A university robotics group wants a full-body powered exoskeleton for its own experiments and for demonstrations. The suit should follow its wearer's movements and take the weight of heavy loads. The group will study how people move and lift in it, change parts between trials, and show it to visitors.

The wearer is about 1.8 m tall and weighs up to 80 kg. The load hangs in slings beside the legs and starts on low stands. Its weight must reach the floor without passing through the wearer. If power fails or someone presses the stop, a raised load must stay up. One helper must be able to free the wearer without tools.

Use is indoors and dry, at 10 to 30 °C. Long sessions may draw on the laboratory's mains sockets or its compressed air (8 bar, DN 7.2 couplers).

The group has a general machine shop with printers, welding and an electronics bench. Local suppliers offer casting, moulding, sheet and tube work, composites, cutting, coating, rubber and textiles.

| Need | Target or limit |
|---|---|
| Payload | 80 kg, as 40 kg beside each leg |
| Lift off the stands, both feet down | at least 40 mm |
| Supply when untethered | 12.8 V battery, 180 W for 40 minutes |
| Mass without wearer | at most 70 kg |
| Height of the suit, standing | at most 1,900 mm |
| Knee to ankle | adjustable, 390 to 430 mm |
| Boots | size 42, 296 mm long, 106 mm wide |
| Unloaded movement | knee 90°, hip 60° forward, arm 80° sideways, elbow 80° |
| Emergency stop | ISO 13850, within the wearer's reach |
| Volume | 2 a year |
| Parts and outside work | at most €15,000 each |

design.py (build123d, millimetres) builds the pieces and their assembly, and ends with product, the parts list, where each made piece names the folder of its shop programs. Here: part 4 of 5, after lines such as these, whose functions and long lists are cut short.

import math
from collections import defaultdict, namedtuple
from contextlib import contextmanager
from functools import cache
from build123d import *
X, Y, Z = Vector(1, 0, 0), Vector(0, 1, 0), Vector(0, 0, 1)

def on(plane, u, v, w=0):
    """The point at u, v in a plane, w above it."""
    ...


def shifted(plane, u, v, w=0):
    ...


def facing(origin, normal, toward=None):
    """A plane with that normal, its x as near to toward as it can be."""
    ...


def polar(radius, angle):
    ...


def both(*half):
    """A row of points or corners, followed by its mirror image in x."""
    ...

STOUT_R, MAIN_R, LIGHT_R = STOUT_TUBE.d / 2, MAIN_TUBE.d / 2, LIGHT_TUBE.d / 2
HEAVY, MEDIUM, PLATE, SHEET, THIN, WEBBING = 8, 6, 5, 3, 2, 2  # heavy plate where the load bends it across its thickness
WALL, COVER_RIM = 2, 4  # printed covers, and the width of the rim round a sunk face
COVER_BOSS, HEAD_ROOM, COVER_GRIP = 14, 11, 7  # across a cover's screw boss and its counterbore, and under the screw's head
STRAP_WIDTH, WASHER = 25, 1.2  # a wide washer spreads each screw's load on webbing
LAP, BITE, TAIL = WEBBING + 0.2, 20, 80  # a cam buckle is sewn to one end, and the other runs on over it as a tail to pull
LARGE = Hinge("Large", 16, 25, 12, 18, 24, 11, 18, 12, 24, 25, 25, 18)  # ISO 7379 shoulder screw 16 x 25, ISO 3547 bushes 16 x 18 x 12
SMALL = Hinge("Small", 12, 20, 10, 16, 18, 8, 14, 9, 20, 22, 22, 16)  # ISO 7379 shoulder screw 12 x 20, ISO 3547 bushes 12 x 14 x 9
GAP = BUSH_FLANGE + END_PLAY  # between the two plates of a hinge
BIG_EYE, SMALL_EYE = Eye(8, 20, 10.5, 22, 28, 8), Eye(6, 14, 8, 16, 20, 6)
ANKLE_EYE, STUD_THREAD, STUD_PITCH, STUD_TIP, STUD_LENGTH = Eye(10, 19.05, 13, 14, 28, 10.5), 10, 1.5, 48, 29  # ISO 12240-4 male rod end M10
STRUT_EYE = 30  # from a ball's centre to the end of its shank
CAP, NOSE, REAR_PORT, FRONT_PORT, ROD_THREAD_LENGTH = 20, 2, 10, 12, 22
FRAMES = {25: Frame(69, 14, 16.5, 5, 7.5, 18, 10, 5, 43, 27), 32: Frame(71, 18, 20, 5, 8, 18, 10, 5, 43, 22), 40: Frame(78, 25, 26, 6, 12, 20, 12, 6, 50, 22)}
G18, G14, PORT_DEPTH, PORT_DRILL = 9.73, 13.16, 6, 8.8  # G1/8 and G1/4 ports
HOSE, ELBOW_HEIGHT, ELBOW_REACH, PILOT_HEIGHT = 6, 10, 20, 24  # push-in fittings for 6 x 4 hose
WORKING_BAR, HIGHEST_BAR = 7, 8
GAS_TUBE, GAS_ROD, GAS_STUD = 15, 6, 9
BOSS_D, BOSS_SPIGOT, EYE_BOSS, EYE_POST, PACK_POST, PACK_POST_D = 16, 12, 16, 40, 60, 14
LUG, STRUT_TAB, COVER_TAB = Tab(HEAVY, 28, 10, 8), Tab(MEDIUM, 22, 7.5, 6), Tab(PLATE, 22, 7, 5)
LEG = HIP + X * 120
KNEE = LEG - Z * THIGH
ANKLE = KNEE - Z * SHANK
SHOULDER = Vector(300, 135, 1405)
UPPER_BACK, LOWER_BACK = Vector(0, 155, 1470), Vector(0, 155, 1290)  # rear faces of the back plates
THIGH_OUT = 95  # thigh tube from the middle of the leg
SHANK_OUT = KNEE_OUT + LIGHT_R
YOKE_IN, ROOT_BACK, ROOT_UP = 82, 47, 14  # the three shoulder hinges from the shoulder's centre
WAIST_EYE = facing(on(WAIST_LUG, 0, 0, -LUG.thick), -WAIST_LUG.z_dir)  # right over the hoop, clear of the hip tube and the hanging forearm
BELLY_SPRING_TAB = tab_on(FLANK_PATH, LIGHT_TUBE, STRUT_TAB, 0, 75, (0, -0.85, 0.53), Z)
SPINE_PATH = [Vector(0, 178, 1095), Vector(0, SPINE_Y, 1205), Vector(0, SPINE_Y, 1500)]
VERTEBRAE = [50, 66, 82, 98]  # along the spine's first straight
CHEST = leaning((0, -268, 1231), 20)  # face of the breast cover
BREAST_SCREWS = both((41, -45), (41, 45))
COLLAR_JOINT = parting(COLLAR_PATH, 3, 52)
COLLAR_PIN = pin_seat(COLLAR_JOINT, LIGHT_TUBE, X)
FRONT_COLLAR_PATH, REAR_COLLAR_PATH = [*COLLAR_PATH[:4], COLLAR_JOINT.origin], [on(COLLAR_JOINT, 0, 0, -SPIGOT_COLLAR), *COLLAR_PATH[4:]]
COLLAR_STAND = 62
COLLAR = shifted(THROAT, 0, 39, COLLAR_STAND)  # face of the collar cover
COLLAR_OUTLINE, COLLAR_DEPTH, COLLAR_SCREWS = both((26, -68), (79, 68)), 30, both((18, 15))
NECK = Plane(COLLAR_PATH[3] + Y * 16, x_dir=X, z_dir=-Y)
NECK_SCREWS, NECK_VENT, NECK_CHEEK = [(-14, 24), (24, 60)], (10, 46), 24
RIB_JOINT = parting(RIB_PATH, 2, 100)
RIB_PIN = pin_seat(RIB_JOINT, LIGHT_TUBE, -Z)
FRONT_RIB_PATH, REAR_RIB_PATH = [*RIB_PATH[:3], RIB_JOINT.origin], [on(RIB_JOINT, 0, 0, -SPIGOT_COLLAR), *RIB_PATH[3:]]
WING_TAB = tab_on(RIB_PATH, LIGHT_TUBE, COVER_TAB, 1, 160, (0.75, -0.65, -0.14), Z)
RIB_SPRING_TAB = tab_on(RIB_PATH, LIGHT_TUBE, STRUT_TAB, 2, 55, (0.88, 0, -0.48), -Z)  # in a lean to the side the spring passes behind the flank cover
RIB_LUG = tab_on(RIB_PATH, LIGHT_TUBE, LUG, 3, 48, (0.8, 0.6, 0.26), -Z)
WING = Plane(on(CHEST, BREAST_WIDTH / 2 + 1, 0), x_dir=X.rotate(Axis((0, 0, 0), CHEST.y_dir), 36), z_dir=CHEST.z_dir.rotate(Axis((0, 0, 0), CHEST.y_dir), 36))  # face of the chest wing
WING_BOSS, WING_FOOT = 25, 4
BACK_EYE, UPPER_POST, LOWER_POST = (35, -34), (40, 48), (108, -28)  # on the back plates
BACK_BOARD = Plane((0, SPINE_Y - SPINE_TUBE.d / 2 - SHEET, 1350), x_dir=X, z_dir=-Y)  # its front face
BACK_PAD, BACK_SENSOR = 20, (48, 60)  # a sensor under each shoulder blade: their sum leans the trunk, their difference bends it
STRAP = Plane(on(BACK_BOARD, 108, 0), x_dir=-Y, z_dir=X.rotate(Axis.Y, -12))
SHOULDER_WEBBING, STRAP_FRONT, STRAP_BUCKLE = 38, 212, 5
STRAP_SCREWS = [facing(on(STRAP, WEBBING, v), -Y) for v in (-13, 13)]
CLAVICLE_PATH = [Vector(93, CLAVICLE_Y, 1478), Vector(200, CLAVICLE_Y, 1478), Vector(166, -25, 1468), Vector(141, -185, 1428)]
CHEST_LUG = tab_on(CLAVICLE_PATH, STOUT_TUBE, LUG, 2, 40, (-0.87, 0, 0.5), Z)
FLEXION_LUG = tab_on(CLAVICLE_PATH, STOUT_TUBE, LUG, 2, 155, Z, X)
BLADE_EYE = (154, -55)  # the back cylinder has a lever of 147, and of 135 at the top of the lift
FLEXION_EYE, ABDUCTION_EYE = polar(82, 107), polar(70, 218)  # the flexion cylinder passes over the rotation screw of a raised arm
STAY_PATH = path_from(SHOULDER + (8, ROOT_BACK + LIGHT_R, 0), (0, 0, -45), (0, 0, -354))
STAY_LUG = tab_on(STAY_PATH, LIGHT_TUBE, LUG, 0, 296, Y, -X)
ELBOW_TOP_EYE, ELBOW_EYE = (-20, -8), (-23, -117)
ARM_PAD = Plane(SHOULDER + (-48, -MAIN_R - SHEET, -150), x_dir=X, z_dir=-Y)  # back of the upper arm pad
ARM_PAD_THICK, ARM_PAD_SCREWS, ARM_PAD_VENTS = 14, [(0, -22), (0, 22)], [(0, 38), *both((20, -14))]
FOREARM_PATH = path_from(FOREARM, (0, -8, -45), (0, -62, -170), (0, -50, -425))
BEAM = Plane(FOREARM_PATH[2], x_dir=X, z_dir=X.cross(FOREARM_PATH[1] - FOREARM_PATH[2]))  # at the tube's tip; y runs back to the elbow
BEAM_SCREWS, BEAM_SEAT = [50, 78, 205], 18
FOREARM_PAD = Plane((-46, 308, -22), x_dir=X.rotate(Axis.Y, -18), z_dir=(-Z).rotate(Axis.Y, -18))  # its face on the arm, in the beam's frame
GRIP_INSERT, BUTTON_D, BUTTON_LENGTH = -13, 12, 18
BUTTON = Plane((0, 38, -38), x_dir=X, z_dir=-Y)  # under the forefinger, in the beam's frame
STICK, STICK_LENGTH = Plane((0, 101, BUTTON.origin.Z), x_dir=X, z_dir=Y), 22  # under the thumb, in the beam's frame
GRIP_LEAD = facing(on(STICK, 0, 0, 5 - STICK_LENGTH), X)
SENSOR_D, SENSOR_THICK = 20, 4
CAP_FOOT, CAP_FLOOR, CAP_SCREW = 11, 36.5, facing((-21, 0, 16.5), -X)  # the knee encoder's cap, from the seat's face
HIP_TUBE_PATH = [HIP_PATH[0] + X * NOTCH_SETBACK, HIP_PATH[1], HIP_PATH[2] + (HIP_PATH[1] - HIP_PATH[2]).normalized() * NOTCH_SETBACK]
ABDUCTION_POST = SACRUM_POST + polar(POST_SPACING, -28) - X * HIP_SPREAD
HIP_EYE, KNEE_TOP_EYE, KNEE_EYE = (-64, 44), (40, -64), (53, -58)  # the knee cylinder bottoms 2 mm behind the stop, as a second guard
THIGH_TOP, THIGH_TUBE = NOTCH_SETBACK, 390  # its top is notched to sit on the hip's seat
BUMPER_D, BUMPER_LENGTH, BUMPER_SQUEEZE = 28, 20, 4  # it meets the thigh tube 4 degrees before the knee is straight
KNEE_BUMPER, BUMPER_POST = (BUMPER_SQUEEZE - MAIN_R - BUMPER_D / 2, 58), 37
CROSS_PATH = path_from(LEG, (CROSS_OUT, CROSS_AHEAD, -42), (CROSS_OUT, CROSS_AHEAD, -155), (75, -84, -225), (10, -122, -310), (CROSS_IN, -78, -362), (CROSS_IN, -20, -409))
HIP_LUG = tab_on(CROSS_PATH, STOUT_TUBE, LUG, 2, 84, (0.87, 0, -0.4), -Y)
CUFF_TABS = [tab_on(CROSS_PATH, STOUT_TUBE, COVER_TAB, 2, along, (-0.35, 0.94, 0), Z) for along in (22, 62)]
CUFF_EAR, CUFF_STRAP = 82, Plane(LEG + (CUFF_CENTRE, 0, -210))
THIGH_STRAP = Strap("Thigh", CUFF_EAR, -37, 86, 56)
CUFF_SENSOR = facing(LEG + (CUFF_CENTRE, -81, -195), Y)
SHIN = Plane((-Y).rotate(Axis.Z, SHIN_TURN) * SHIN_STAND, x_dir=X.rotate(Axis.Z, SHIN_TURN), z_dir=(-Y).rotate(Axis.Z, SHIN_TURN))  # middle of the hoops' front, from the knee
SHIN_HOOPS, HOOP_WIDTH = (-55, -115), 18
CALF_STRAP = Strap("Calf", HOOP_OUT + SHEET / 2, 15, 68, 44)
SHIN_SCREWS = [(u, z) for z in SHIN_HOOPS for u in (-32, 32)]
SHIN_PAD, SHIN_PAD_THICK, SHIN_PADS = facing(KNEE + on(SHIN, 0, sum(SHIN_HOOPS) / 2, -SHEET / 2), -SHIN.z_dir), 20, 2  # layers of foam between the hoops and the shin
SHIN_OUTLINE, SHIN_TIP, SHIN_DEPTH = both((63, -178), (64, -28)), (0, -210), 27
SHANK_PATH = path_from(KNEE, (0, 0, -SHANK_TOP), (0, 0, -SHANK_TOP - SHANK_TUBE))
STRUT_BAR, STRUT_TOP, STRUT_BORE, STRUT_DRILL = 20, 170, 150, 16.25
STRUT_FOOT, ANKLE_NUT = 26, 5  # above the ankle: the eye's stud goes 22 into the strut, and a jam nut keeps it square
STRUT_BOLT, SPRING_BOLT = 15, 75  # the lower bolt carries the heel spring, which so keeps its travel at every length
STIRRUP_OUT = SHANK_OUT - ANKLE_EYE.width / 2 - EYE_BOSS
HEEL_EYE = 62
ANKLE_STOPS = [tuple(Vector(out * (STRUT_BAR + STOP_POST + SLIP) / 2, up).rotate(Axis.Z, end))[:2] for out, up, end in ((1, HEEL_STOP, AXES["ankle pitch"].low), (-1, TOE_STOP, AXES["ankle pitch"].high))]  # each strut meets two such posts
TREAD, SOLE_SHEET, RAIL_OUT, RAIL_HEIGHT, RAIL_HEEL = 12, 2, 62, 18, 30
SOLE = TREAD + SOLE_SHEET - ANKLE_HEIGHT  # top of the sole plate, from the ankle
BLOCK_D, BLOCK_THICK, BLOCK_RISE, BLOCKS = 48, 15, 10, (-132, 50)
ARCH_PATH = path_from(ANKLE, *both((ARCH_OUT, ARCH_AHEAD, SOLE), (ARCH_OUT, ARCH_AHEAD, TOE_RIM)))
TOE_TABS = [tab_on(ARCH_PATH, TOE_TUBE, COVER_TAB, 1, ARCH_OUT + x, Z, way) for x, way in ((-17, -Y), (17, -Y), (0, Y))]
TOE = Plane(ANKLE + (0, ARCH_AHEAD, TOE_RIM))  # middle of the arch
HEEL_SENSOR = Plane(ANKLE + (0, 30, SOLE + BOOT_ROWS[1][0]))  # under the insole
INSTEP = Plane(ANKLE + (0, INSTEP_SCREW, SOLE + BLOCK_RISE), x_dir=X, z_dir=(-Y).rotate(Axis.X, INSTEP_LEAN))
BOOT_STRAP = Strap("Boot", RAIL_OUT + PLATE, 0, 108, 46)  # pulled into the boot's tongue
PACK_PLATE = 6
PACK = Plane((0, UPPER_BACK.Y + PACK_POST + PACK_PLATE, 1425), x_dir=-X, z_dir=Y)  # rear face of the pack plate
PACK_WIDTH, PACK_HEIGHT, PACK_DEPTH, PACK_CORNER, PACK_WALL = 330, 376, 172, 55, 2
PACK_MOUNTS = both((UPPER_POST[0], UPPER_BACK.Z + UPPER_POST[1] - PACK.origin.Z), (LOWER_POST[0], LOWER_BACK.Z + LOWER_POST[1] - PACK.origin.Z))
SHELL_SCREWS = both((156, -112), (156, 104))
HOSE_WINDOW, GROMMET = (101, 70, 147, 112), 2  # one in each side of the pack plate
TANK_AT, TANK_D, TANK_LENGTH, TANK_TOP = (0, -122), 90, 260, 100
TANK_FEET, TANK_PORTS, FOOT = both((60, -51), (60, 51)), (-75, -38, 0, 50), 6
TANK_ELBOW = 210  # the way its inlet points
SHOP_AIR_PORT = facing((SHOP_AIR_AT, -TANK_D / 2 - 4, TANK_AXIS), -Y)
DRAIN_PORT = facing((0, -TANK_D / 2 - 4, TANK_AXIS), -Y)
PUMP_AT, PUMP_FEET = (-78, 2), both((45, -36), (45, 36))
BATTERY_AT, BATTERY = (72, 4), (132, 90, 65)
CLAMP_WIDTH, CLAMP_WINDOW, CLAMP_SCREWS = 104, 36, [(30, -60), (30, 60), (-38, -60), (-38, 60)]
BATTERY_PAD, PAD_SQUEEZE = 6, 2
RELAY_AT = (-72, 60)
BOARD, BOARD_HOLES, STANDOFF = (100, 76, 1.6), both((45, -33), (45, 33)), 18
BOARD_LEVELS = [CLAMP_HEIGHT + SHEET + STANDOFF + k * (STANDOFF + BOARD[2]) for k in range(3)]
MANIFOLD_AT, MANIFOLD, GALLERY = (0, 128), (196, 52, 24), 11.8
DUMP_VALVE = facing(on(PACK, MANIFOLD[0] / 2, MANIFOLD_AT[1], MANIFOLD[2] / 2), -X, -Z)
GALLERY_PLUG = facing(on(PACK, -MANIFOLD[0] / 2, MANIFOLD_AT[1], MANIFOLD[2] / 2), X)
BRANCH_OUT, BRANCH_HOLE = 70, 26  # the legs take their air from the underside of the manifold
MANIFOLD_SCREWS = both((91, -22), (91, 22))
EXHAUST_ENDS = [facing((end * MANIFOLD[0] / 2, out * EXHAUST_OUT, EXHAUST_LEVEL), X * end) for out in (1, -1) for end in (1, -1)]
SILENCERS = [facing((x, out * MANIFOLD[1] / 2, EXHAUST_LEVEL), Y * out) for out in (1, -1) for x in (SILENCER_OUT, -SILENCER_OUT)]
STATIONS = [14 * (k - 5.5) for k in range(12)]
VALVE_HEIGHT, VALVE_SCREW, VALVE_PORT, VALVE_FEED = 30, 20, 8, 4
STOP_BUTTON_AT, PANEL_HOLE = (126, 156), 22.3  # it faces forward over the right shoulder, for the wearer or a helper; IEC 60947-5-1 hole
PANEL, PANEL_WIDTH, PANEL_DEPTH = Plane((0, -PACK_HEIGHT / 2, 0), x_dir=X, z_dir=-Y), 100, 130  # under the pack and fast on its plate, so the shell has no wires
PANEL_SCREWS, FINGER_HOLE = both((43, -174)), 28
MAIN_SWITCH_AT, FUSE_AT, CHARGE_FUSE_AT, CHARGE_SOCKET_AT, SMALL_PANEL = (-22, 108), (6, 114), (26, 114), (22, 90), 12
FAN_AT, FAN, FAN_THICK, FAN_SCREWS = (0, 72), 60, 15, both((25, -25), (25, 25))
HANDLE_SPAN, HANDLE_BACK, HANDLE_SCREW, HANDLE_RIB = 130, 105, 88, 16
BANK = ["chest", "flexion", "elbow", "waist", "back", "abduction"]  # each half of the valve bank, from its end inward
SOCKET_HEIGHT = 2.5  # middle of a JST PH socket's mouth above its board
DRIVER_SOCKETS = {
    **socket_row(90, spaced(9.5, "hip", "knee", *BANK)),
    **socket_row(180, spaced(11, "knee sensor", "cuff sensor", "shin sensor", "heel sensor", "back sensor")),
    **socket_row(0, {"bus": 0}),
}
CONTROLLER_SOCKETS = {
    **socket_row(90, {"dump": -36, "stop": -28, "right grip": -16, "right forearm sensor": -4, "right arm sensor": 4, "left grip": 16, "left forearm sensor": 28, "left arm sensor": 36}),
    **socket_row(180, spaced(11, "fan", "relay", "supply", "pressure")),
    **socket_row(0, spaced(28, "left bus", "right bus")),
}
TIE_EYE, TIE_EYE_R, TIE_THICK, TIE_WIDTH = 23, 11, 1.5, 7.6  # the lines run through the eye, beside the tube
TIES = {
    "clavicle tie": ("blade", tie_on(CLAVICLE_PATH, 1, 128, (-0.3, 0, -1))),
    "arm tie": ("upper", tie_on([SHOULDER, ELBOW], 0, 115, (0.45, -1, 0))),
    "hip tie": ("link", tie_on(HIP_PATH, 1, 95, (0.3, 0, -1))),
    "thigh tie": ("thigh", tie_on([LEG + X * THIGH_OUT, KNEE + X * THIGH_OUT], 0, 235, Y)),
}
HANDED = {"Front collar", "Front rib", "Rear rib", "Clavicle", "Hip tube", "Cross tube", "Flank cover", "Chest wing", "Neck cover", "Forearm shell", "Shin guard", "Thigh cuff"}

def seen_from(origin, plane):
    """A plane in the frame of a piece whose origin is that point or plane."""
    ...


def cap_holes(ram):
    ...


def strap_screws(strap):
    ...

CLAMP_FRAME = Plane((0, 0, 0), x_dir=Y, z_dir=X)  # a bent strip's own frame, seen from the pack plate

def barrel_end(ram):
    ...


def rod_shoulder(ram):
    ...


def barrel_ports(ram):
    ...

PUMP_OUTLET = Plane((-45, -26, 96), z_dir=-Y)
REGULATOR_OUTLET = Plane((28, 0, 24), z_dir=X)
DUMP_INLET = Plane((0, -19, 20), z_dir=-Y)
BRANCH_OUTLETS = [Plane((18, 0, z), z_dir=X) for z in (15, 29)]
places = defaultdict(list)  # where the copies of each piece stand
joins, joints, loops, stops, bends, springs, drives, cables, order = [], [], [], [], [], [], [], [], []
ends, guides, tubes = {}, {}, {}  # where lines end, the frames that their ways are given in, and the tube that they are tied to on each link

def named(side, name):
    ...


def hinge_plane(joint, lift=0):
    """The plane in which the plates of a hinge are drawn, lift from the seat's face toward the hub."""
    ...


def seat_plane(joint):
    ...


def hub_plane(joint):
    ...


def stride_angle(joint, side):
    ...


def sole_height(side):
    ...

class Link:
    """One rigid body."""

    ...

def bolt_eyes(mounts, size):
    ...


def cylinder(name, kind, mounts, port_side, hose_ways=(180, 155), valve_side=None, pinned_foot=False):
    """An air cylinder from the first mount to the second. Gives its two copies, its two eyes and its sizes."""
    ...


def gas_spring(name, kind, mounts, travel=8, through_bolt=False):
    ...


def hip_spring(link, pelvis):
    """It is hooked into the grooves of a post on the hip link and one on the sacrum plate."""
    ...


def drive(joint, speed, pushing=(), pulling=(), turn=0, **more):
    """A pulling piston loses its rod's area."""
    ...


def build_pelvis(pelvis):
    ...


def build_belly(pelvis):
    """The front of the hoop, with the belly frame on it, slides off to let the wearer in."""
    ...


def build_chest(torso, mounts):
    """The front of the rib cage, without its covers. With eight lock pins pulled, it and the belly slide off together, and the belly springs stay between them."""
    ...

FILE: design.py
def build_torso(pelvis):
    lumbar = pelvis.child("lumbar link", "side bend", central=True)
    with lumbar.aside(Z):
        back = lumbar.flat("Lumbar plate", hub_plane("side bend"))
        hub_copy = lumbar.hub("side bend", back)
        lumbar.flat("Lumbar rib", Plane(hinge_plane("side bend", GAP + HEAVY).origin, x_dir=Y, z_dir=X), Y, weld=[back, hub_copy])
        lumbar.seat("spine pitch", lumbar.flat("Lumbar cheek", seat_plane("spine pitch"), -Y, weld=back))
        lumbar.bushes("side bend", hub_copy)
    lumbar.close("side bend")

    torso, mounts = lumbar.child("torso", "spine pitch", central=True), {}
    upper_plane, lower_plane = (Plane(at - Y * (HEAVY / 2), x_dir=X, z_dir=-Y) for at in (UPPER_BACK, LOWER_BACK))
    with torso.aside(X):
        spine = torso.tube("Spine tube", SPINE_PATH, X)
        run = (SPINE_PATH[1] - SPINE_PATH[0]).normalized()
        for along in reversed(VERTEBRAE):
            torso.flat("Vertebra", facing(SPINE_PATH[0] + run * along, run), -run, along + 5, weld=spine)
        hub_copy = torso.hub("spine pitch", torso.flat("Spine plate", hub_plane("spine pitch"), X, weld=spine))
        upper = torso.flat("Upper back plate", upper_plane, Y, weld=spine)
        lower = torso.flat("Lower back plate", lower_plane, Y, weld=spine)
        for half in torso.sides():
            half.seat("shoulder lift", upper)
            half.boss(PACK_POST, upper_plane, UPPER_POST, Y, upper, HEAVY)
            half.boss(PACK_POST, lower_plane, LOWER_POST, Y, lower, HEAVY)
            mounts["back", half.side] = half.boss(EYE_BOSS, lower_plane, BACK_EYE, Y, lower, HEAVY)
            rib = half.tube("Rear rib", REAR_RIB_PATH, -Y, weld=lower)
            half.tab(LUG, RIB_LUG, rib)
            half.spigot("Chest spigot", RIB_JOINT, RIB_PIN, rib)
            half.spigot("Chest spigot", COLLAR_JOINT, COLLAR_PIN, half.tube("Rear collar", REAR_COLLAR_PATH, -Y, weld=upper))
        board = torso.flat("Back board", BACK_BOARD.offset(-SHEET / 2), weld=spine)
        torso.bushes("spine pitch", hub_copy)
        torso.cap("Spine cap", SPINE_PATH, spine)
        pad = torso.put("Back pad", BACK_BOARD.offset(BACK_PAD / 2), glue=board)
        for half in torso.sides():
            half.sensor("back sensor", shifted(BACK_BOARD, *BACK_SENSOR, BACK_PAD), Z, pad)
            halves = [half.flat(piece, STRAP, -Y, 5) for piece in ("Shoulder buckle strap", "Shoulder strap")]
            half.put("Shoulder buckle", facing(on(STRAP, STRAP_FRONT + LAP / 2, STRAP_BUCKLE), -Y, STRAP.y_dir), travel=8, sew=halves[0])
            for screw in STRAP_SCREWS:
                half.strap_screw(screw, SHEET)
    torso.close("spine pitch")
    build_chest(torso, mounts)

    waist = []
    for top, bottom in zip(torso.sides(), pelvis.sides()):
        waist.append(cylinder("waist", "Trunk", [(top, RIB_LUG), (bottom, WAIST_EYE)], -Y))
        gas_spring("belly spring", "Belly", [(bottom, BELLY_SPRING_TAB), (top, RIB_SPRING_TAB)])
    drive("spine pitch", 30, pulling=waist, **{"with": "side bend"})
    drive("side bend", 30, waist[1:], waist[:1], **{"with": "spine pitch"})
    return torso, mounts


def build_arm(torso, mounts):
    side = torso.side
    blade = torso.child("shoulder blade", "shoulder lift")
    with blade.aside(Y, 8):
        back = blade.flat("Blade plate", hub_plane("shoulder lift"))
        lift_hub = blade.hub("shoulder lift", back)
        blade_eye = blade.boss(EYE_BOSS, hub_plane("shoulder lift"), BLADE_EYE, Y, back, HEAVY)
        with blade.aside(X, name=named(side, "blade cheek")):
            cheek = blade.flat("Blade cheek", hub_plane("shoulder flexion"), weld=back)
            flexion_hub = blade.hub("shoulder flexion", cheek)
        clavicle = tubes[blade.name] = blade.tube("Clavicle", CLAVICLE_PATH, -Y, weld=back)
        blade.put("Clavicle disc", facing(CLAVICLE_PATH[0], -X).offset(SHEET / 2), travel=10, weld=clavicle)
        blade.tab(LUG, CHEST_LUG, clavicle)
        blade.tab(LUG, FLEXION_LUG, clavicle)
        blade.cap("Stout tube cap", CLAVICLE_PATH, clavicle)
        blade.bushes("shoulder lift", lift_hub)
        blade.bushes("shoulder flexion", flexion_hub)
    blade.close("shoulder lift")

    yoke = blade.child("shoulder yoke", "shoulder flexion")
    with yoke.aside(X):
        lever = yoke.flat("Yoke lever", seat_plane("shoulder flexion"))
        yoke.seat("shoulder flexion", lever)
        flexion_eye = yoke.boss(EYE_POST, seat_plane("shoulder flexion"), FLEXION_EYE, X, lever, HEAVY)
        back = yoke.flat("Yoke plate", hub_plane("shoulder abduction"), Y, weld=lever)
        hub_copy = yoke.hub("shoulder abduction", back)
        abduction_eye = yoke.boss(EYE_BOSS, hub_plane("shoulder abduction"), ABDUCTION_EYE, Y, back)
        yoke.bushes("shoulder abduction", hub_copy)
    yoke.close("shoulder flexion")

    root = yoke.child("arm root", "shoulder abduction")
    with root.aside(X):
        back = root.flat("Root plate", seat_plane("shoulder abduction"))
        root.seat("shoulder abduction", back)
        hub_copy = root.hub("shoulder rotation", root.flat("Root shelf", hub_plane("shoulder rotation"), -Y, weld=back))
        stay = root.put("Arm stay", facing(STAY_PATH[0], -Z), Y, weld=back)
        root.tab(LUG, STAY_LUG, stay)
        root.cap("Light tube cap", STAY_PATH, stay)
        root.cap("Light tube cap", STAY_PATH[::-1], stay)
        root.bushes("shoulder rotation", hub_copy)
    root.close("shoulder abduction")

    upper = root.child("upper arm", "shoulder rotation")
    with upper.aside(-Y):
        seat_copy = upper.seat("shoulder rotation", upper.flat("Arm disc", seat_plane("shoulder rotation")))
        tube = tubes[upper.name] = upper.put("Upper arm tube", facing(SHOULDER + Z * (ROOT_UP - LARGE.seat), -Z), weld=seat_copy)
        anchor = Plane(SHOULDER + X * (MAIN_R + PLATE / 2), x_dir=Y, z_dir=X)
        elbow_top = upper.boss(EYE_BOSS, anchor, ELBOW_TOP_EYE, X, upper.flat("Elbow anchor", anchor, weld=tube))
        upper.flat("Arm pad plate", ARM_PAD.offset(-SHEET / 2), weld=tube)
        upper.bushes("elbow", upper.hub("elbow", upper.flat("Elbow plate", hub_plane("elbow"), X, weld=tube)))
        pad = upper.cover("Arm pad", ARM_PAD, ARM_PAD_SCREWS, 0, SHEET, "x")
        upper.sensor("arm sensor", ARM_PAD.offset(ARM_PAD_THICK), Z, pad)
    upper.close("shoulder rotation")

    forearm = upper.child("forearm", "elbow")
    with forearm.aside(X, 5):
        cheek = forearm.flat("Forearm plate", seat_plane("elbow"))
        forearm.seat("elbow", cheek)
        elbow_eye = forearm.boss(EYE_BOSS, seat_plane("elbow"), ELBOW_EYE, X, cheek)
        tube = forearm.tube("Forearm tube", FOREARM_PATH, -X, weld=cheek)
        forearm.flat("Hook", Plane(BEAM.origin, x_dir=-BEAM.y_dir, z_dir=-X), -BEAM.y_dir, 40, weld=tube)
        shell = forearm.put("Forearm shell", BEAM)
        with forearm.aside(-BEAM.z_dir, name=named(side, "grip")):
            grip = forearm.put("Grip", BEAM, mirror="x")
            for along in BEAM_SCREWS[:2]:
                forearm.put("Insert", shifted(BEAM, 0, along, GRIP_INSERT), press=grip)
            forearm.put("Grip button", Plane(BEAM.location * BUTTON.location), glue=grip)
            forearm.put("Thumb stick", Plane(BEAM.location * STICK.location), glue=grip)
        forearm.screws("Beam screw", BEAM.offset(BEAM_SEAT + 1), [(0, along) for along in BEAM_SCREWS[:2]], 45)
        forearm.put("Cover bolt", shifted(BEAM, 0, BEAM_SCREWS[2], BEAM_SEAT))
        forearm.put("Lock nut", facing(on(BEAM, 0, BEAM_SCREWS[2], -MAIN_R), -BEAM.z_dir))
        forearm.sensor("forearm sensor", shifted(Plane(BEAM.location * FOREARM_PAD.location), -10, 0), Z, shell)
        for name, plane in (("button", facing(on(BUTTON, 0, 0, -BUTTON_LENGTH), Y)), ("stick", facing(on(STICK, 0, 0, -STICK_LENGTH), -Y)), ("grip", GRIP_LEAD.offset(BUTTON_D / 2))):
            forearm.end(named(side, name), Plane(BEAM.location * plane.location))
    forearm.close("elbow")

    chest = cylinder("chest", "Trunk", [mounts["chest", side], (blade, CHEST_LUG)], X, (30, -70), pinned_foot=True)
    torso.put("Eye lock pin", mounts["chest", side][1].offset(BIG_EYE.width), travel=47, snap=mounts["pin boss", side])
    rear = cylinder("back", "Back", [mounts["back", side], blade_eye], (0.78, -0.42, -0.46), (20, 0))
    drive(named(side, "shoulder lift"), 30, [chest, rear])
    drive(named(side, "shoulder flexion"), 90, [cylinder("flexion", "Flexion", [flexion_eye, (blade, FLEXION_LUG)], X, (100, 180))])
    drive(named(side, "shoulder abduction"), 90, [cylinder("abduction", "Limb", [abduction_eye, (root, STAY_LUG)], Y, (180, 160))])
    drive(named(side, "elbow"), 90, pulling=[cylinder("elbow", "Limb", [elbow_top, elbow_eye], -Y, (0, -135))], turn=90 - stride_angle("elbow", side))
    return {"blade": blade, "yoke": yoke, "root": root, "upper": upper, "forearm": forearm}


def build_thigh(pelvis):
    link = pelvis.child("hip link", "hip abduction")
    with link.aside(Y, 8):
        back = link.flat("Hip plate", hub_plane("hip abduction"))
        rear_hub = link.hub("hip abduction", back)
        link.put("Spring post", facing(on(hinge_plane("hip abduction", GAP + 1), ABDUCTION_POST.X, ABDUCTION_POST.Y), Y), travel=10, weld=back)
        tube = tubes[link.name] = link.tube("Hip tube", HIP_TUBE_PATH, X, weld=[back, rear_hub])
        with link.aside(-Y, name=named(link.side, "hip shelf")):
            side_hub = link.hub("hip rotation", link.flat("Hip shelf", hub_plane("hip rotation")), tube)
        link.bushes("hip abduction", rear_hub)
        link.bushes("hip rotation", side_hub)
    link.close("hip abduction")
    hip_spring(link, pelvis)

    knuckle = link.child("hip knuckle", "hip rotation")
    with knuckle.aside(-Z):
        top = knuckle.flat("Knuckle top", seat_plane("hip rotation"))
        cheek = knuckle.flat("Knuckle plate", hub_plane("hip flexion"), -Z, weld=top)
        seat_copy = knuckle.seat("hip rotation", top, cheek)
        hip_eye = knuckle.boss(EYE_POST, hub_plane("hip flexion"), HIP_EYE, X, cheek, HEAVY)
        knuckle.bushes("hip flexion", knuckle.hub("hip flexion", cheek, seat_copy))
    knuckle.close("hip rotation")

    thigh = knuckle.child("thigh", "hip flexion")
    with thigh.aside(-Z):
        top = thigh.flat("Thigh plate", seat_plane("hip flexion"))
        seat_copy = thigh.seat("hip flexion", top)
        knee_top = thigh.boss(EYE_BOSS, seat_plane("hip flexion"), KNEE_TOP_EYE, X, top, HEAVY)
        tube = tubes[thigh.name] = thigh.put("Thigh tube", facing(LEG + (THIGH_OUT, 0, -THIGH_TOP), -Z), weld=[top, seat_copy])
        cross = thigh.tube("Cross tube", CROSS_PATH, -Y, weld=[tube, top])
        thigh.tab(LUG, HIP_LUG, cross)
        for face in CUFF_TABS:
            thigh.tab(COVER_TAB, face, cross)
        outer_hub = thigh.hub("knee", thigh.flat("Outer knee plate", hub_plane("knee"), -X, weld=tube))
        inner_hub = thigh.hub("inner knee", thigh.flat("Inner knee plate", hub_plane("inner knee"), X, weld=cross))
        thigh.cap("Stout tube cap", CROSS_PATH[::-1], cross)
        thigh.cap("Stout tube cap", CROSS_PATH, cross)
        thigh.bushes("knee", outer_hub)
        thigh.bushes("inner knee", inner_hub)
        with thigh.aside(CUFF_TABS[0].z_dir, name=named(thigh.side, "cuff")):
            cuff = thigh.put("Thigh cuff", Plane(LEG))
            for screw in strap_screws(THIGH_STRAP):
                thigh.put("Insert", Plane(CUFF_STRAP.location * screw.location).offset(-WEBBING), press=cuff)
        for face in CUFF_TABS:
            thigh.put("Cover screw", face.offset(COVER_GRIP))
        thigh.sensor("cuff sensor", CUFF_SENSOR, Z, cuff)
        thigh.strap(THIGH_STRAP, CUFF_STRAP)
    thigh.close("hip flexion")
    drive(named(pelvis.side, "hip flexion"), 150, pulling=[cylinder("hip", "Hip", [hip_eye, (thigh, HIP_LUG)], X, (-90, -90), valve_side=-Y)])
    return {"link": link, "knuckle": knuckle, "thigh": thigh}, knee_top


def build_shank(thigh, knee_top):
    shank = thigh.child("shank", "knee")
    front = Plane(Pos(KNEE) * SHIN.location)
    with shank.aside(-Y):
        hoops = None
        for out, joint, piece in ((1, "knee", "Outer shank plate"), (-1, "inner knee", "Inner shank plate")):
            path = [point + X * (out * SHANK_OUT) for point in SHANK_PATH]
            tube = shank.put("Shank tube", facing(path[0], -Z, X * out), -X * out, weld=hoops or [])
            cheek = shank.flat(piece, seat_plane(joint), -X * out, weld=tube)
            shank.seat(joint, cheek)
            if out > 0:
                knee_eye = shank.boss(EYE_POST, seat_plane(joint), KNEE_EYE, X, cheek, HEAVY)
                horn = shifted(seat_plane(joint), *KNEE_BUMPER, 1 - HEAVY / 2)
                post = shank.put("Bumper post", horn, travel=10, weld=cheek)
                hoops = [shank.flat("Shin hoop", Plane(KNEE + Z * z), X, weld=tube) for z in SHIN_HOOPS]
        bends.append([shank.put("Knee bumper", horn.offset(BUMPER_POST - BUMPER_LENGTH), travel=25, glue=post), tubes[thigh.name]])
        shank.put("Shin guard", front)
        shank.cover("Shin cover", front.offset(SHEET / 2 + WALL + SHIN_DEPTH), SHIN_SCREWS, SHIN_DEPTH, WALL + SHEET, "x")
        pad = hoops
        for layer in range(SHIN_PADS):
            pad = shank.put("Shin pad", SHIN_PAD.offset((layer + 0.5) * SHIN_PAD_THICK), travel=10, glue=pad)
        shank.sensor("shin sensor", SHIN_PAD.offset(SHIN_PADS * SHIN_PAD_THICK), X, pad)
    screw = shank.close("knee")
    shank.close("inner knee")
    shank.put("Knee magnet", hinge_plane("knee", SMALL.span + SMALL.head_height), glue=screw)
    clamp = Plane(hinge_plane("knee").location * CAP_SCREW.location)
    with thigh.aside(X, 35, named(thigh.side, "knee encoder")):
        cap = thigh.put("Encoder cap", hinge_plane("knee"))
        thigh.put("Insert", clamp, press=cap)
        thigh.put("Knee sensor", hinge_plane("knee", CAP_FLOOR - SENSOR_THICK), -X, glue=cap)
    thigh.put("Set screw", clamp, travel=12)
    thigh.end(named(thigh.side, "knee sensor"), facing(on(hinge_plane("knee", CAP_FLOOR - SENSOR_THICK / 2), 0, SENSOR_D / 2), Z))
    drive(named(thigh.side, "knee"), 200, [cylinder("knee", "Knee", [knee_top, knee_eye], Y, (-90, -90), valve_side=-Y)])
    return shank


def build_foot(shank):
    def strut_face(out, away, drop):
        """On the outer (1) or inner (-1) strut, the face that looks away from (1) or at (-1) the leg."""
        return facing(KNEE + (out * (SHANK_OUT + away * STRUT_BAR / 2), 0, -STRUT_TOP - drop), X * out * away)

    stirrup, ankle_eyes, struts = shank.child("stirrup", "ankle pitch"), [], []
    for out in (1, -1):
        top = KNEE + (out * SHANK_OUT, 0, -STRUT_TOP)
        with shank.aside(-Z, 110, named(shank.side, "outer strut" if out > 0 else "inner strut")):
            centre = shank.posed(facing(ANKLE + X * (out * SHANK_OUT), -Z, Y))
            Link(shank.name, Location()).put("Stud eye", centre)
            Link(stirrup.name, Location()).put("Stud eye ball", centre, along=True)
            shank.put("Ankle jam nut", Plane(ANKLE + (out * SHANK_OUT, 0, STRUT_FOOT - ANKLE_NUT)), travel=25)
            struts.append(shank.put("Ankle strut", facing(top, -Z, X * out), Z, 22))
        shank.put("Strut bolt", strut_face(out, -1, STRUT_BOLT), travel=32)
        shank.put("Strut nut", strut_face(out, 1, STRUT_BOLT), travel=14)
    with stirrup.aside(-Z, 60):
        back = stirrup.flat("Stirrup plate", hub_plane("ankle roll"))
        hub_copy = stirrup.hub("ankle roll", back)
        for out in (-1, 1):
            plane = Plane(ANKLE + X * (out * (STIRRUP_OUT - MEDIUM / 2)), x_dir=Y, z_dir=X)
            arm = stirrup.flat("Stirrup arm", plane, -Y, weld=back)
            ankle_eyes.append(stirrup.boss(EYE_BOSS, plane, (0, 0), X * out, arm, MEDIUM, "Ankle boss"))
            posts = [stirrup.put("Stop post", facing(on(plane, *spot), X * out).offset(1 - MEDIUM / 2), travel=10, weld=arm) for spot in ANKLE_STOPS]
        stirrup.bushes("ankle roll", hub_copy)
    bolt_eyes(ankle_eyes, ANKLE_EYE)
    stirrup.stopped(*([post, struts[0]] for post in posts))
    for out, name in ((1, "outer heel spring"), (-1, "inner heel spring")):
        top = strut_face(out, -1, SPRING_BOLT)
        gas_spring(name, "Ankle", [(shank, top), (stirrup, facing(ANKLE + (out * STIRRUP_OUT, HEEL_EYE, 0), X * out))], 90, through_bolt=True)
        shank.put("Spring bolt", top.offset(SMALL_EYE.width), travel=47)
        shank.put("Strut nut", strut_face(out, 1, SPRING_BOLT), travel=14)
    shank.strap(CALF_STRAP, Plane(KNEE + Z * SHIN_HOOPS[1]), SHEET)

    foot, sole_top = stirrup.child("foot", "ankle roll"), Plane(ANKLE + Z * SOLE)
    with foot.aside(-Z):
        sole = foot.put("Sole plate", sole_top.offset(-SOLE_SHEET / 2), mirror="x")
        heel = foot.flat("Heel plate", seat_plane("ankle roll"), Z, weld=sole)
        foot.seat("ankle roll", heel)
        rails = [foot.flat("Sole rail", Plane(on(sole_top, out * (RAIL_OUT + PLATE / 2), 0), x_dir=Y, z_dir=X), Z, weld=[sole, heel]) for out in (1, -1)]
        arch = foot.tube("Toe arch", ARCH_PATH, Z, weld=rails)
        for face in TOE_TABS:
            foot.tab(COVER_TAB, face, arch)
        for piece in ("Toe tread", "Heel tread"):
            foot.put(piece, sole_top.offset(-SOLE_SHEET - TREAD / 2), -Z, mirror="x", glue=sole)
        for out, rail in zip((1, -1), rails):
            for y in BLOCKS:
                rail_face = facing(on(sole_top, out * (RAIL_OUT + PLATE), y, BLOCK_RISE), X * out)
                foot.put("Tread block", rail_face.offset(BLOCK_THICK / 2), glue=rail)
                foot.put("Tread screw", rail_face.offset(BLOCK_THICK))
    foot.close("ankle roll")
    boot = foot.put("Boot", sole_top, Z, mirror="x")
    foot.sensor("heel sensor", HEEL_SENSOR, Y, boot)
    foot.strap(BOOT_STRAP, INSTEP, tie=boot)
    foot.put("Toe cover", TOE, (0, -0.3, 1), mirror="x")
    for face in TOE_TABS:
        foot.put("Cover screw", face.offset(COVER_GRIP))
    return foot


def build_pack(torso):
    def at(spot, height=0):
        return shifted(PACK, *spot, height)

    x0, y0, x1, y1 = HOSE_WINDOW
    with torso.aside(Y, name="pack plate"):
        back = torso.put("Pack plate", PACK.offset(-PACK_PLATE / 2))
        for middle in both(((x0 + x1) / 2, (y0 + y1) / 2)):
            torso.put("Grommet", at(middle, -PACK_PLATE), -Y, glue=back)
        fan = facing(on(PACK, *FAN_AT, -PACK_PLATE), -Y)
        torso.put("Fan", fan)
        torso.screws("Fan screw", fan.offset(FAN_THICK), FAN_SCREWS, 22)
        torso.put("Stop button", facing(on(PACK, *STOP_BUTTON_AT, -PACK_PLATE), -Y), travel=45)
        torso.put("Nose nut", at(STOP_BUTTON_AT), travel=45)
    torso.screws("Pack screw", PACK, PACK_MOUNTS, 25)
    for piece, spot, feet in (("Air tank", TANK_AT, TANK_FEET), ("Compressor", PUMP_AT, PUMP_FEET), ("Relay", RELAY_AT, [(0, 0)])):
        torso.put(piece, at(spot))
        torso.screws("Foot screw", at(spot, FOOT), feet)
    for piece, x in zip(("Pipe elbow", "Relief valve", "Pressure sensor", "Regulator"), TANK_PORTS):
        torso.put(piece, Plane(shifted(at(TANK_AT), x, 0, TANK_TOP).location * Rot(0, 0, TANK_ELBOW if piece == "Pipe elbow" else 0)))
    for piece, port in (("Shop air plug", SHOP_AIR_PORT), ("Drain valve", DRAIN_PORT)):
        torso.put(piece, Plane(at(TANK_AT).location * port.location), travel=10)
    panel = Plane(PACK.location * PANEL.location)
    with torso.aside(-Z, 45, "switch panel"):
        torso.put("Switch panel", Plane(PACK.location * CLAMP_FRAME.location))
        for piece, spot in (("Main switch", MAIN_SWITCH_AT), ("Fuse holder", FUSE_AT), ("Fuse holder", CHARGE_FUSE_AT), ("Charge socket", CHARGE_SOCKET_AT)):
            torso.put(piece, shifted(panel, *spot), travel=45)
            torso.put("Nose nut" if piece == "Main switch" else "Panel nut", facing(on(panel, *spot, -SHEET), Z), travel=45)
    torso.screws("Clamp screw", PACK.offset(SHEET), PANEL_SCREWS, 10)
    deck = at(MANIFOLD_AT, MANIFOLD[2])
    with torso.aside(Y, name="valve bank"):
        torso.put("Manifold", at(MANIFOLD_AT))
        for piece, ports in (("Exhaust plug", EXHAUST_ENDS), ("Silencer", SILENCERS)):
            for port in ports:
                torso.put(piece, Plane(at(MANIFOLD_AT).location * port.location), travel=12)
        torso.put("Dump valve", DUMP_VALVE)
        torso.put("Gallery plug", GALLERY_PLUG)
        for x in STATIONS:
            torso.put("Bank valve", shifted(deck, x, 0))
            torso.screws("Bank valve screw", deck.offset(VALVE_HEIGHT), [(x, -VALVE_SCREW), (x, VALVE_SCREW)], 40)
    torso.screws("Manifold screw", deck, MANIFOLD_SCREWS, 35)
    for half in torso.sides():
        branch = facing(on(at(MANIFOLD_AT), -BRANCH_OUT, 0), -Y, X)
        half.put("Branch fitting", branch, travel=15)
        for name, outlet in zip(("knee air", "hip air"), BRANCH_OUTLETS):
            half.end(named(half.side, name), Plane(branch.location * outlet.location))
    torso.put("Battery pad", at(BATTERY_AT, BATTERY[2] + BATTERY_PAD / 2), glue=torso.put("Battery", at(BATTERY_AT)))
    torso.put("Battery clamp", Plane(at(BATTERY_AT).location * CLAMP_FRAME.location), Y, 70)
    torso.screws("Clamp screw", at(BATTERY_AT, SHEET), CLAMP_SCREWS)
    for level, piece in zip(BOARD_LEVELS, ("Driver board", "Driver board", "Controller board")):
        torso.screws("Standoff", at(BATTERY_AT, level - STANDOFF), BOARD_HOLES)
        torso.put(piece, at(BATTERY_AT, level))
    torso.screws("Board screw", at(BATTERY_AT, BOARD_LEVELS[-1] + BOARD[2]), BOARD_HOLES)
    rim = [facing(on(PACK, *spot), -Y) for spot in SHELL_SCREWS]
    with torso.aside(Y, PACK_DEPTH, "pack shell"):
        shell = torso.put("Pack shell", PACK)
        for spot in rim:
            torso.put("Insert", spot, press=shell)
        torso.put("Pack handle", at((0, PACK_HEIGHT / 2), HANDLE_BACK), Z)
        for spot in both((HANDLE_SCREW, PACK_HEIGHT / 2, HANDLE_BACK)):
            outside, inside = facing(on(PACK, *spot), Z).offset(WEBBING), facing(on(PACK, *spot), -Z).offset(HANDLE_RIB)
            for face, piece in ((outside, "Long cover screw"), (inside, "Lock nut")):
                torso.put("Wide washer", face, travel=12)
                torso.put(piece, face.offset(WASHER), travel=32)
    for spot in rim:
        torso.put("Cover screw", spot.offset(PACK_PLATE), travel=14)


def cover_chest(torso):
    for top in torso.sides():
        top.put("Neck cover", NECK.offset(PLATE / 2), travel=8)
        top.screws("Cover screw", NECK.offset(PLATE / 2 + COVER_GRIP), NECK_SCREWS)
        top.put("Chest wing", WING)
    torso.put("Breast cover", CHEST)
    torso.screws("Wide washer", CHEST, BREAST_SCREWS, 5)
    torso.screws("Breast screw", CHEST.offset(WASHER), BREAST_SCREWS, 55)
    for top in torso.sides():
        top.put("Long cover screw", WING_TAB.offset(WING_BOSS))


# ================================================================ Hoses and leads
BLACK_HOSE, BLUE_HOSE, GREY_HOSE = (HOSE, "black plastic"), (HOSE, "#1f8fe0 plastic"), (HOSE, "#c9cdd2 plastic")
POWER_RED, POWER_BLACK = (3.5, "red plastic"), (3.5, "black plastic")  # 2.5 mm2
LEAD, RED_LEAD, GRIP_CABLE, BUS = (2.8, "black plastic"), (2.8, "#b3202a plastic"), (3.8, "white plastic"), (4.5, "grey plastic")
COPPER_PIPE = (HOSE, "copper")  # 6 x 1: the air is hot until it has been through the tank
HOSE_LANE, LEAD_LANE, FIRST_LANE, LANE_ROWS = 7, 4, 106.5, {"lead": 78, "rear": 95, "front": 103}  # in the pack plate's window
WINDOW_LEADS = ["hip", "knee", "knee sensor", "cuff sensor", "shin sensor", "heel sensor", "back sensor", "grip", "forearm sensor", "arm sensor"]

# Each line: its kind, where it starts, its way as (link, cylinder or tie; x, y, z), and where it ends.
SIDE_LINES = [
    (BLUE_HOSE, "chest rear valve", ("torso", 116, 117, 1508), ("torso", 122, -15, 1481), ("torso", 91, -103, 1456), ("torso", 68, -131, 1404), ("chest cylinder", -19, -29, 85), "chest rear"),
    (BLACK_HOSE, "chest front valve", ("torso", 119, 119, 1514), ("torso", 150, -6, 1460), "chest front"),
    (GREY_HOSE, "flexion rear valve", ("torso", 142, 159, 1518), ("blade", 206, 118, 1562), "flexion rear"),
    (GREY_HOSE, "flexion front valve", ("torso", 138, 126, 1499), ("clavicle tie", 3, -3, 0), ("blade", 209, -51, 1420), ("blade", 263, -51, 1407), ("flexion cylinder", 27, 55, 153), "flexion front"),
    (BLUE_HOSE, "elbow rear valve", ("torso", 145, 140, 1516), ("blade", 208, 56, 1409), ("upper", 275, 28, 1329), "elbow rear"),
    (BLACK_HOSE, "elbow front valve", ("torso", 158, 123, 1523), ("blade", 207, 66, 1475), ("upper", 242, 88, 1391), ("arm tie", 0, -3, 0), "elbow front"),
    (BLACK_HOSE, "waist rear valve", ("torso", 125, 182, 1492), ("torso", 134, 176, 1427), ("torso", 157, 151, 1321), "waist rear"),
    (GREY_HOSE, "waist front valve", ("torso", 164, 169, 1503), ("torso", 211, 175, 1423), ("torso", 193, 162, 1256), "waist front"),
    (BLACK_HOSE, "back rear valve", ("torso", 144, 178, 1463), ("torso", 120, 164, 1381), ("torso", 111, 159, 1325), "back rear"),
    (BLACK_HOSE, "back front valve", ("torso", 165, 178, 1507), ("torso", 181, 171, 1448), "back front"),
    (GREY_HOSE, "abduction rear valve", ("torso", 187, 187, 1489), ("blade", 249, 275, 1463), ("abduction cylinder", -2, 27, -22), "abduction rear"),
    (BLUE_HOSE, "abduction front valve", ("torso", 197, 183, 1517), ("blade", 250, 236, 1444), ("abduction cylinder", 3, 47, 36), "abduction front"),
    (LEAD, "arm sensor lead", ("torso", 191, 139, 1517), ("blade", 222, 69, 1451), ("upper", 242, 89, 1345), "arm sensor"),
    (LEAD, "forearm sensor lead", ("torso", 184, 120, 1515), ("blade", 229, 67, 1449), ("upper", 280, 92, 1368), ("arm tie", 3, 4, 0), ("upper", 317, 112, 1181), ("forearm", 271, 94, 1068), "forearm sensor"),
    (GRIP_CABLE, "grip lead", ("torso", 164, 116, 1510), ("blade", 235, 66, 1453), ("upper", 279, 90, 1360), ("arm tie", -3, 4, 0), ("upper", 290, 106, 1184), ("forearm", 288, 111, 1065), ("forearm", 307, 107, 932), ("forearm", 321, 107, 825), ("forearm", 363, 116, 781), "grip"),
    (LEAD, "stick", "button"),
    (LEAD, "back sensor lead", ("torso", 119, 138, 1506), ("torso", 68, 90, 1463), "back sensor"),
    (GREY_HOSE, "hip air", ("torso", 161, 185, 1520), ("torso", 191, 227, 1412), ("torso", 197, 245, 1115), ("link", 243, 226, 927), ("hip tie", -3, -4, 0), ("thigh", 260, 60, 866), ("hip cylinder", -43, -56, 105), ("hip cylinder", -76, -30, 119), "hip inlet"),
    (BLACK_HOSE, "knee air", ("torso", 169, 181, 1522), ("torso", 194, 241, 1400), ("torso", 193, 251, 1130), ("link", 238, 240, 915), ("hip tie", 3, -4, 0), ("thigh", 246, 71, 839), ("thigh", 250, 24, 725), "knee inlet"),
    (RED_LEAD, "hip lead", ("torso", 122, 200, 1478), ("torso", 170, 214, 1391), ("torso", 176, 224, 1138), ("link", 226, 222, 923), ("hip tie", -6, 2, 0), ("thigh", 255, 64, 870), ("hip cylinder", -37, -30, 62), ("hip cylinder", -59, -17, 66), "hip coils"),
    (RED_LEAD, "knee lead", ("torso", 151, 192, 1481), ("torso", 178, 215, 1403), ("torso", 187, 226, 1133), ("link", 224, 223, 915), ("hip tie", 6, 2, 0), ("thigh", 253, 71, 818), ("thigh", 258, 40, 767), "knee coils"),
    (LEAD, "knee sensor lead", ("torso", 144, 183, 1490), ("torso", 178, 236, 1387), ("torso", 186, 234, 1139), ("link", 237, 245, 904), ("hip tie", 2, 2, 0), ("thigh", 217, 106, 839), ("thigh tie", 3, 0, 0), ("thigh", 231, 70, 531), "knee sensor"),
    (LEAD, "cuff sensor lead", ("torso", 163, 201, 1482), ("torso", 181, 238, 1403), ("torso", 178, 241, 1130), ("link", 231, 235, 909), ("hip tie", -2, 2, 0), ("thigh", 268, 80, 848), ("thigh", 192, -1, 822), ("thigh", 131, -9, 756), "cuff sensor"),
    (LEAD, "shin sensor lead", ("torso", 140, 195, 1480), ("torso", 180, 228, 1384), ("torso", 166, 237, 1124), ("link", 242, 246, 899), ("hip tie", 0, 6, 0), ("thigh", 214, 105, 844), ("thigh tie", -3, 0, 0), ("thigh", 223, 92, 486), ("shank", 229, 47, 402), ("shank", 181, 32, 381), "shin sensor"),
    (LEAD, "heel sensor lead", ("torso", 156, 204, 1460), ("torso", 171, 212, 1383), ("torso", 173, 221, 1119), ("link", 225, 258, 880), ("hip tie", 4, 6, 0), ("thigh", 211, 107, 845), ("thigh tie", 0, 4, 0), ("thigh", 216, 100, 491), ("shank", 208, 97, 375), ("shank", 187, 103, 258), ("foot", 141, 102, 167), ("foot", 126, 108, 88), "heel sensor"),
    (GREY_HOSE, "hip rear outlet", ("hip cylinder", -77, 17, 75), "hip rear"),
    (GREY_HOSE, "hip front outlet", ("hip cylinder", -77, 18, 185), "hip front"),

    (BLACK_HOSE, "hip front outlet twin", ("hip cylinder", -81, 14, 100), ("hip cylinder", -58, 34, 50), "hip rear pilot"),
    (BLACK_HOSE, "hip rear outlet twin", ("hip cylinder", -85, 4, 146), ("hip cylinder", -57, 36, 190), "hip front pilot"),
    (GREY_HOSE, "knee rear outlet", ("knee cylinder", -41, -86, 84), ("knee cylinder", -53, -7, 50), "knee rear"),
    (GREY_HOSE, "knee front outlet", ("knee cylinder", -46, -85, 190), ("knee cylinder", -53, -7, 207), "knee front"),
    (BLACK_HOSE, "knee front outlet twin", ("knee cylinder", -39, -86, 122), ("knee cylinder", -56, -3, 67), "knee rear pilot"),
    (BLACK_HOSE, "knee rear outlet twin", ("knee cylinder", -53, -92, 134), ("knee cylinder", -61, -13, 182), "knee front pilot"),
]
PACK_LINES = [
    (COPPER_PIPE, "compressor outlet", ("pack", -141, -80, 104), ("pack", -142, -126, 111), ("pack", -120, -143, 113), "tank inlet"),
    (BLUE_HOSE, "regulator outlet", ("pack", 143, -80, 98), ("pack", 158, 19, 73), ("pack", 150, 96, 79), ("pack", 131, 123, 65), "dump inlet"),
    (POWER_RED, "battery plus", ("pack", 1, 24, 85), ("pack", -16, -60, 104), "switch in"),
    (POWER_RED, "switch out", ("pack", -36, -60, 108), ("pack", -56, 44, 84), "relay in"),
    (POWER_RED, "relay out", ("pack", -40, 47, 72), ("pack", -31, 23, 83), "compressor plus"),
    (POWER_BLACK, "battery minus", ("pack", -8, -13, 88), "compressor minus"),
    (POWER_RED, "switch tap", ("pack", -15, -122, 152), "fuse in"),
    (RED_LEAD, "fuse out", ("pack", 16, -122, 122), ("pack", 2, -30, 130), "supply socket"),
    (POWER_RED, "charge plus", ("pack", 25, -146, 95), "charge fuse in"),
    (POWER_RED, "charge fuse out", ("pack", 22, -100, 114), ("pack", -5, -30, 96), ("pack", 2, 10, 85), "battery charge plus"),
    (POWER_BLACK, "charge minus", ("pack", 18, -122, 104), ("pack", 4, -40, 87), "battery charge minus"),
    (LEAD, "battery ground", ("pack", 0, -14, 103), ("pack", 2, -4, 123), "supply socket"),
    (LEAD, "pressure socket", ("pack", -6, -30, 142), ("pack", -4, -95, 164), "pressure sensor"),
    (LEAD, "relay socket", ("pack", -20, 24, 128), ("pack", -40, 58, 99), "relay coil"),
    (LEAD, "fan socket", ("pack", -6, 34, 128), ("pack", -10, 44, 60), "fan"),
    (LEAD, "stop socket", ("pack", 104, 102, 136), ("pack", 122, 152, 99), "stop button"),
    (LEAD, "dump socket", ("pack", 120, 102, 133), ("pack", 144, 132, 90), "dump coil"),
    (BUS, "left bus socket", ("pack", 146, -3, 110), "left driver socket"),
    (BUS, "right bus socket", ("pack", 146, 86, 70), "right driver socket"),
]


def panel_terminal(at, u, v, depth):
    return (0, 0), facing(on(shifted(PANEL, *at), u, v, -depth), Y)


PACK_ENDS = {  # the unit, and the mouth or terminal on it
    "compressor outlet": (PUMP_AT, PUMP_OUTLET),
    "compressor plus": (PUMP_AT, facing((52, 6, 60), Z)),
    "compressor minus": (PUMP_AT, facing((52, -6, 60), Z)),
    "tank inlet": (TANK_AT, facing(Vector(TANK_PORTS[0], 0, TANK_TOP + ELBOW_HEIGHT) + polar(ELBOW_REACH, TANK_ELBOW), polar(1, TANK_ELBOW))),
    "regulator outlet": (TANK_AT, Plane(Pos(TANK_PORTS[3], 0, TANK_TOP) * REGULATOR_OUTLET.location)),
    "pressure sensor": (TANK_AT, facing((TANK_PORTS[2], 0, TANK_TOP + 42), Z)),
    "battery plus": (BATTERY_AT, facing((-59, 30, BATTERY[2]), Z)),
    "battery minus": (BATTERY_AT, facing((-59, -26, BATTERY[2]), Z)),
    "battery ground": (BATTERY_AT, facing((-59, -30, BATTERY[2]), Z)),
    "relay in": (RELAY_AT, facing((14, 4, 26), Z)),
    "relay out": (RELAY_AT, facing((30, -8, 26), Z)),
    "relay coil": (RELAY_AT, facing((28, 2, 26), Z)),
    "switch in": panel_terminal(MAIN_SWITCH_AT, 3, 5, 40),
    "switch out": panel_terminal(MAIN_SWITCH_AT, -3, 5, 40),
    "switch tap": panel_terminal(MAIN_SWITCH_AT, 6, -3, 40),
    "fuse in": panel_terminal(FUSE_AT, -2, -1, 30),
    "fuse out": panel_terminal(FUSE_AT, 2, 2, 30),
    "charge fuse in": panel_terminal(CHARGE_FUSE_AT, 0, -2, 30),
    "charge fuse out": panel_terminal(CHARGE_FUSE_AT, -2, 2, 30),
    "charge plus": panel_terminal(CHARGE_SOCKET_AT, 3, 0, 18.5),
    "charge minus": panel_terminal(CHARGE_SOCKET_AT, -3, 0, 18.5),
    "fan": (FAN_AT, facing((0, -8, -PACK_PLATE - 1), Z)),
    "battery charge plus": (BATTERY_AT, facing((-62, 22, BATTERY[2]), Z)),
    "battery charge minus": (BATTERY_AT, facing((-62, -18, BATTERY[2]), Z)),
    "stop button": (STOP_BUTTON_AT, facing((0, 0, 40 - PACK_PLATE), Z)),
    "dump inlet": ((0, 0), seen_from(PACK, Plane(DUMP_VALVE.location * DUMP_INLET.location))),
    "dump coil": ((0, 0), seen_from(PACK, facing(on(DUMP_VALVE, -4, -11, 48), Y))),
}
starts = {}  # the first points of a line, up to where it leaves the pack


def spot(link, x, y, z, way=None):
    return [link.name, link.point(Vector(x, y, z)), *([link.way(way)] if way else [])]


def mouth(name, sense):
    body, plane = ends[name]
    return [body, plane.origin, plane.z_dir * sense]


def lay(kind, start, *way, links, side=None):
    *way, end = way
    start, end = (named(side, name) if side else name for name in (start, end))
    through = [spot(links[key], x, y, z, Z if key in TIES else None) for key, x, y, z in way]
    cables.append({"d": kind[0], "finish": kind[1], "through": [*(starts.get(start) or [mouth(start, 1)]), *through, mouth(end, -1)]})


def lay_pack_lines(torso):
    pack, deck = Link(torso.name, torso.frame * PACK.location), MANIFOLD[2] + VALVE_HEIGHT

    def socket(level, x, y, angle):
        return facing((BATTERY_AT[0] + x, BATTERY_AT[1] + y, level + BOARD[2] + SOCKET_HEIGHT), polar(1, angle))

    for name, (unit, plane) in PACK_ENDS.items():
        pack.end(name, Plane(Pos(*unit) * plane.location))
    sockets = {name: socket(BOARD_LEVELS[2], *place) for name, place in CONTROLLER_SOCKETS.items()}
    for side, level in zip((1, -1), BOARD_LEVELS):
        sockets |= {named(side, name.replace("bus", "driver")): socket(level, *place) for name, place in DRIVER_SOCKETS.items()}
    for name, plane in sockets.items():
        pack.end(f"{name} socket", plane)
    for row in PACK_LINES:
        lay(*row, links={"pack": pack})

    for side in (1, -1):
        bay = Link(pack.name, pack.frame, -side)  # x runs outward
        for k, (name, x) in enumerate(zip(BANK, reversed(STATIONS))):
            lane = FIRST_LANE + k * HOSE_LANE
            for chamber, port in (("rear", -VALVE_PORT), ("front", VALVE_PORT)):  # nested arches from the valves to the window
                y, row = MANIFOLD_AT[1] + port, LANE_ROWS[chamber]
                crown = spot(bay, (x + lane) / 2, (y + row) / 2, deck + 6 + math.hypot(lane - x, row - y) / 2)
                starts[named(side, f"{name} {chamber} valve")] = [spot(bay, x, y, deck + 6, Z), crown, spot(bay, lane, row, deck + 6, -Z), spot(bay, lane, row, -PACK_PLATE, -Z)]
            pack.end(named(side, f"{name} coils"), facing((-side * x, MANIFOLD_AT[1] - 38, deck - 2), Z))
            plug = sockets[named(side, name)].origin
            bend = ("pack", -side * x + (plug.X + side * x) / 6, MANIFOLD_AT[1] - 46, plug.Z + 2 * k - 4)
            lay(LEAD, f"{name} socket", bend, f"{name} coils", links={"pack": pack}, side=side)
        for k, name in enumerate(WINDOW_LEADS):
            lane, plug = FIRST_LANE + k * LEAD_LANE, sockets[named(side, name)]
            level, run = min(plug.origin.Z, 118) - 6, 50 + 3 * (k % 7)
            way = [spot(pack, *plug.origin, plug.z_dir)]
            if plug.z_dir.X < -0.5:
                way.append(spot(pack, plug.origin.X - 4 - 3 * k, plug.origin.Y + 4 + 3 * k, plug.origin.Z, Y))
            if abs(lane + side * plug.origin.X) > 40:
                way.append(spot(pack, plug.origin.X - side * 28, run + 3, level, X * -side))
            if side > 0:
                way.append(spot(bay, lane - 26, run + 6, level - 4, X))
            starts[named(side, f"{name} lead")] = [*way, spot(bay, lane, LANE_ROWS["lead"], 50, -Z), spot(bay, lane, LANE_ROWS["lead"], -PACK_PLATE, -Z)]


def lay_side_lines(links):
    side = links["torso"].side
    frames = links | {f"{name} cylinder": guides[named(side, name)] for name in (*BANK, "hip", "knee")}
    for name, (key, plane) in TIES.items():
        link = links[key]
        link.tie({"blade": "Wide cable tie", "link": "Hip cable tie"}.get(key, "Cable tie"), plane, tubes[link.name])
        frames[name] = Link(link.name, link.posed(shifted(plane, TIE_EYE, 0)).location * Rot(0, 0, -90), side)
    for row in SIDE_LINES:
        lay(*row, links=frames, side=side)


def build_suit():
    pelvis = Link("pelvis", Pos(0, 0, -min(sole_height(1), sole_height(-1))))
    build_pelvis(pelvis)
    build_belly(pelvis)
    torso, mounts = build_torso(pelvis)
    limbs = []
    for top, bottom in zip(torso.sides(), pelvis.sides()):
        links, knee_top = build_thigh(bottom)
        links["shank"] = build_shank(links["thigh"], knee_top)
        links["foot"] = build_foot(links["shank"])
        limbs.append({"torso": top, "pelvis": bottom, **links, **build_arm(top, mounts)})
    torso.cover("Collar cover", COLLAR, COLLAR_SCREWS, COLLAR_STAND - LIGHT_R - SHEET, SHEET, travel=120)
    build_pack(torso)
    cover_chest(torso)
    lay_pack_lines(torso)
    for links in limbs:
        lay_side_lines(links)
    return limbs


def copies(piece, shape):
    return [place * shape for place in places[piece]]


# ================================================================ The list of pieces
def made(material, finish, *names):
    names = [each for name in names for each in ([named(side, name).capitalize() for side in (1, -1)] if name in HANDED else [name])]
    return {name: {"folder": name.lower().replace(" ", "_"), "material": material, "finish": finish} for name in names}


def bought(name, material, finish, grams, *threads):
    return {"bought": name, "material": material, "finish": finish, "grams": grams, "threads": list(threads)}


def thread(male, d, pitch, start, end, plane=Plane.XY):
    return {"male": male, "d": d, "pitch": pitch, "from": on(plane, 0, 0, start), "to": on(plane, 0, 0, end)}


def bought_cylinder(kind, ram):
    name = f"round air cylinder {ram.bore} x {ram.stroke}, CG1 pattern with tapped flat caps, double acting, cushioned, {round(0.1 * WORKING_BAR * math.pi * ram.bore**2 / 4)} N at {WORKING_BAR} bar"
    end, neck, size = barrel_end(ram), rod_shoulder(ram), FRAMES[ram.bore]
    tapped = [thread(False, G18, 0.907, 0, -PORT_DEPTH - 1, port) for port in barrel_ports(ram)]
    tapped += [thread(False, size.screw, {5: 0.8, 6: 1}[size.screw], 0, depth, Plane((x, y, z))) for x, y in cap_holes(ram) for z, depth in ((size.eye, size.screw_depth), (end, -size.screw_depth))]
    barrel_grams, rod_grams = {"Trunk": (165, 175), "Back": (235, 270), "Flexion": (190, 215), "Limb": (190, 215), "Knee": (295, 390), "Hip": (130, 145)}[kind]
    return {
        f"{kind} cylinder barrel": bought(name, "aluminium", "aluminium", barrel_grams, *tapped),
        f"{kind} cylinder rod": bought(name, "stainless steel", "chrome", rod_grams, thread(True, size.thread, 1.25, neck, neck + ROD_THREAD_LENGTH)),
    }


def bought_spring(kind, gas):
    name, tip = f"gas spring 6/15, stroke {gas.stroke}, {gas.newtons} N, M6 studs", gas.extended - STRUT_EYE
    return {
        f"{kind} spring tube": bought(name, "stainless steel", "stainless steel", 65, thread(True, GAS_ROD, 1, STRUT_EYE, STRUT_EYE - GAS_STUD)),
        f"{kind} spring rod": bought(name, "stainless steel", "chrome", 30, thread(True, GAS_ROD, 1, tip, tip + GAS_STUD)),
    }


def bought_eye(piece, name, grams, ball_grams, *screwed):
    return {piece: bought(name, "zinc steel", "zinc steel", grams, *screwed), f"{piece} ball": bought(name, "bearing steel", "chrome", ball_grams)}


def bought_rod_end(piece, front, grams):
    return bought_eye(piece, f"female rod end M{front.thread} x 1.25, wide ball, bore 8, tilts 30 degrees", grams, 24, thread(False, front.thread, 1.25, front.rod_end, front.rod_end - 20))


PORT_STUD, END_STUD, PANEL_THREAD = thread(True, G18, 0.907, 0, -PORT_DEPTH), thread(True, G14, 1.337, 0, -9), thread(True, 22, 1.5, 0, -40)
SMALL_PANEL_THREAD = thread(True, SMALL_PANEL, 1, 0, -14)
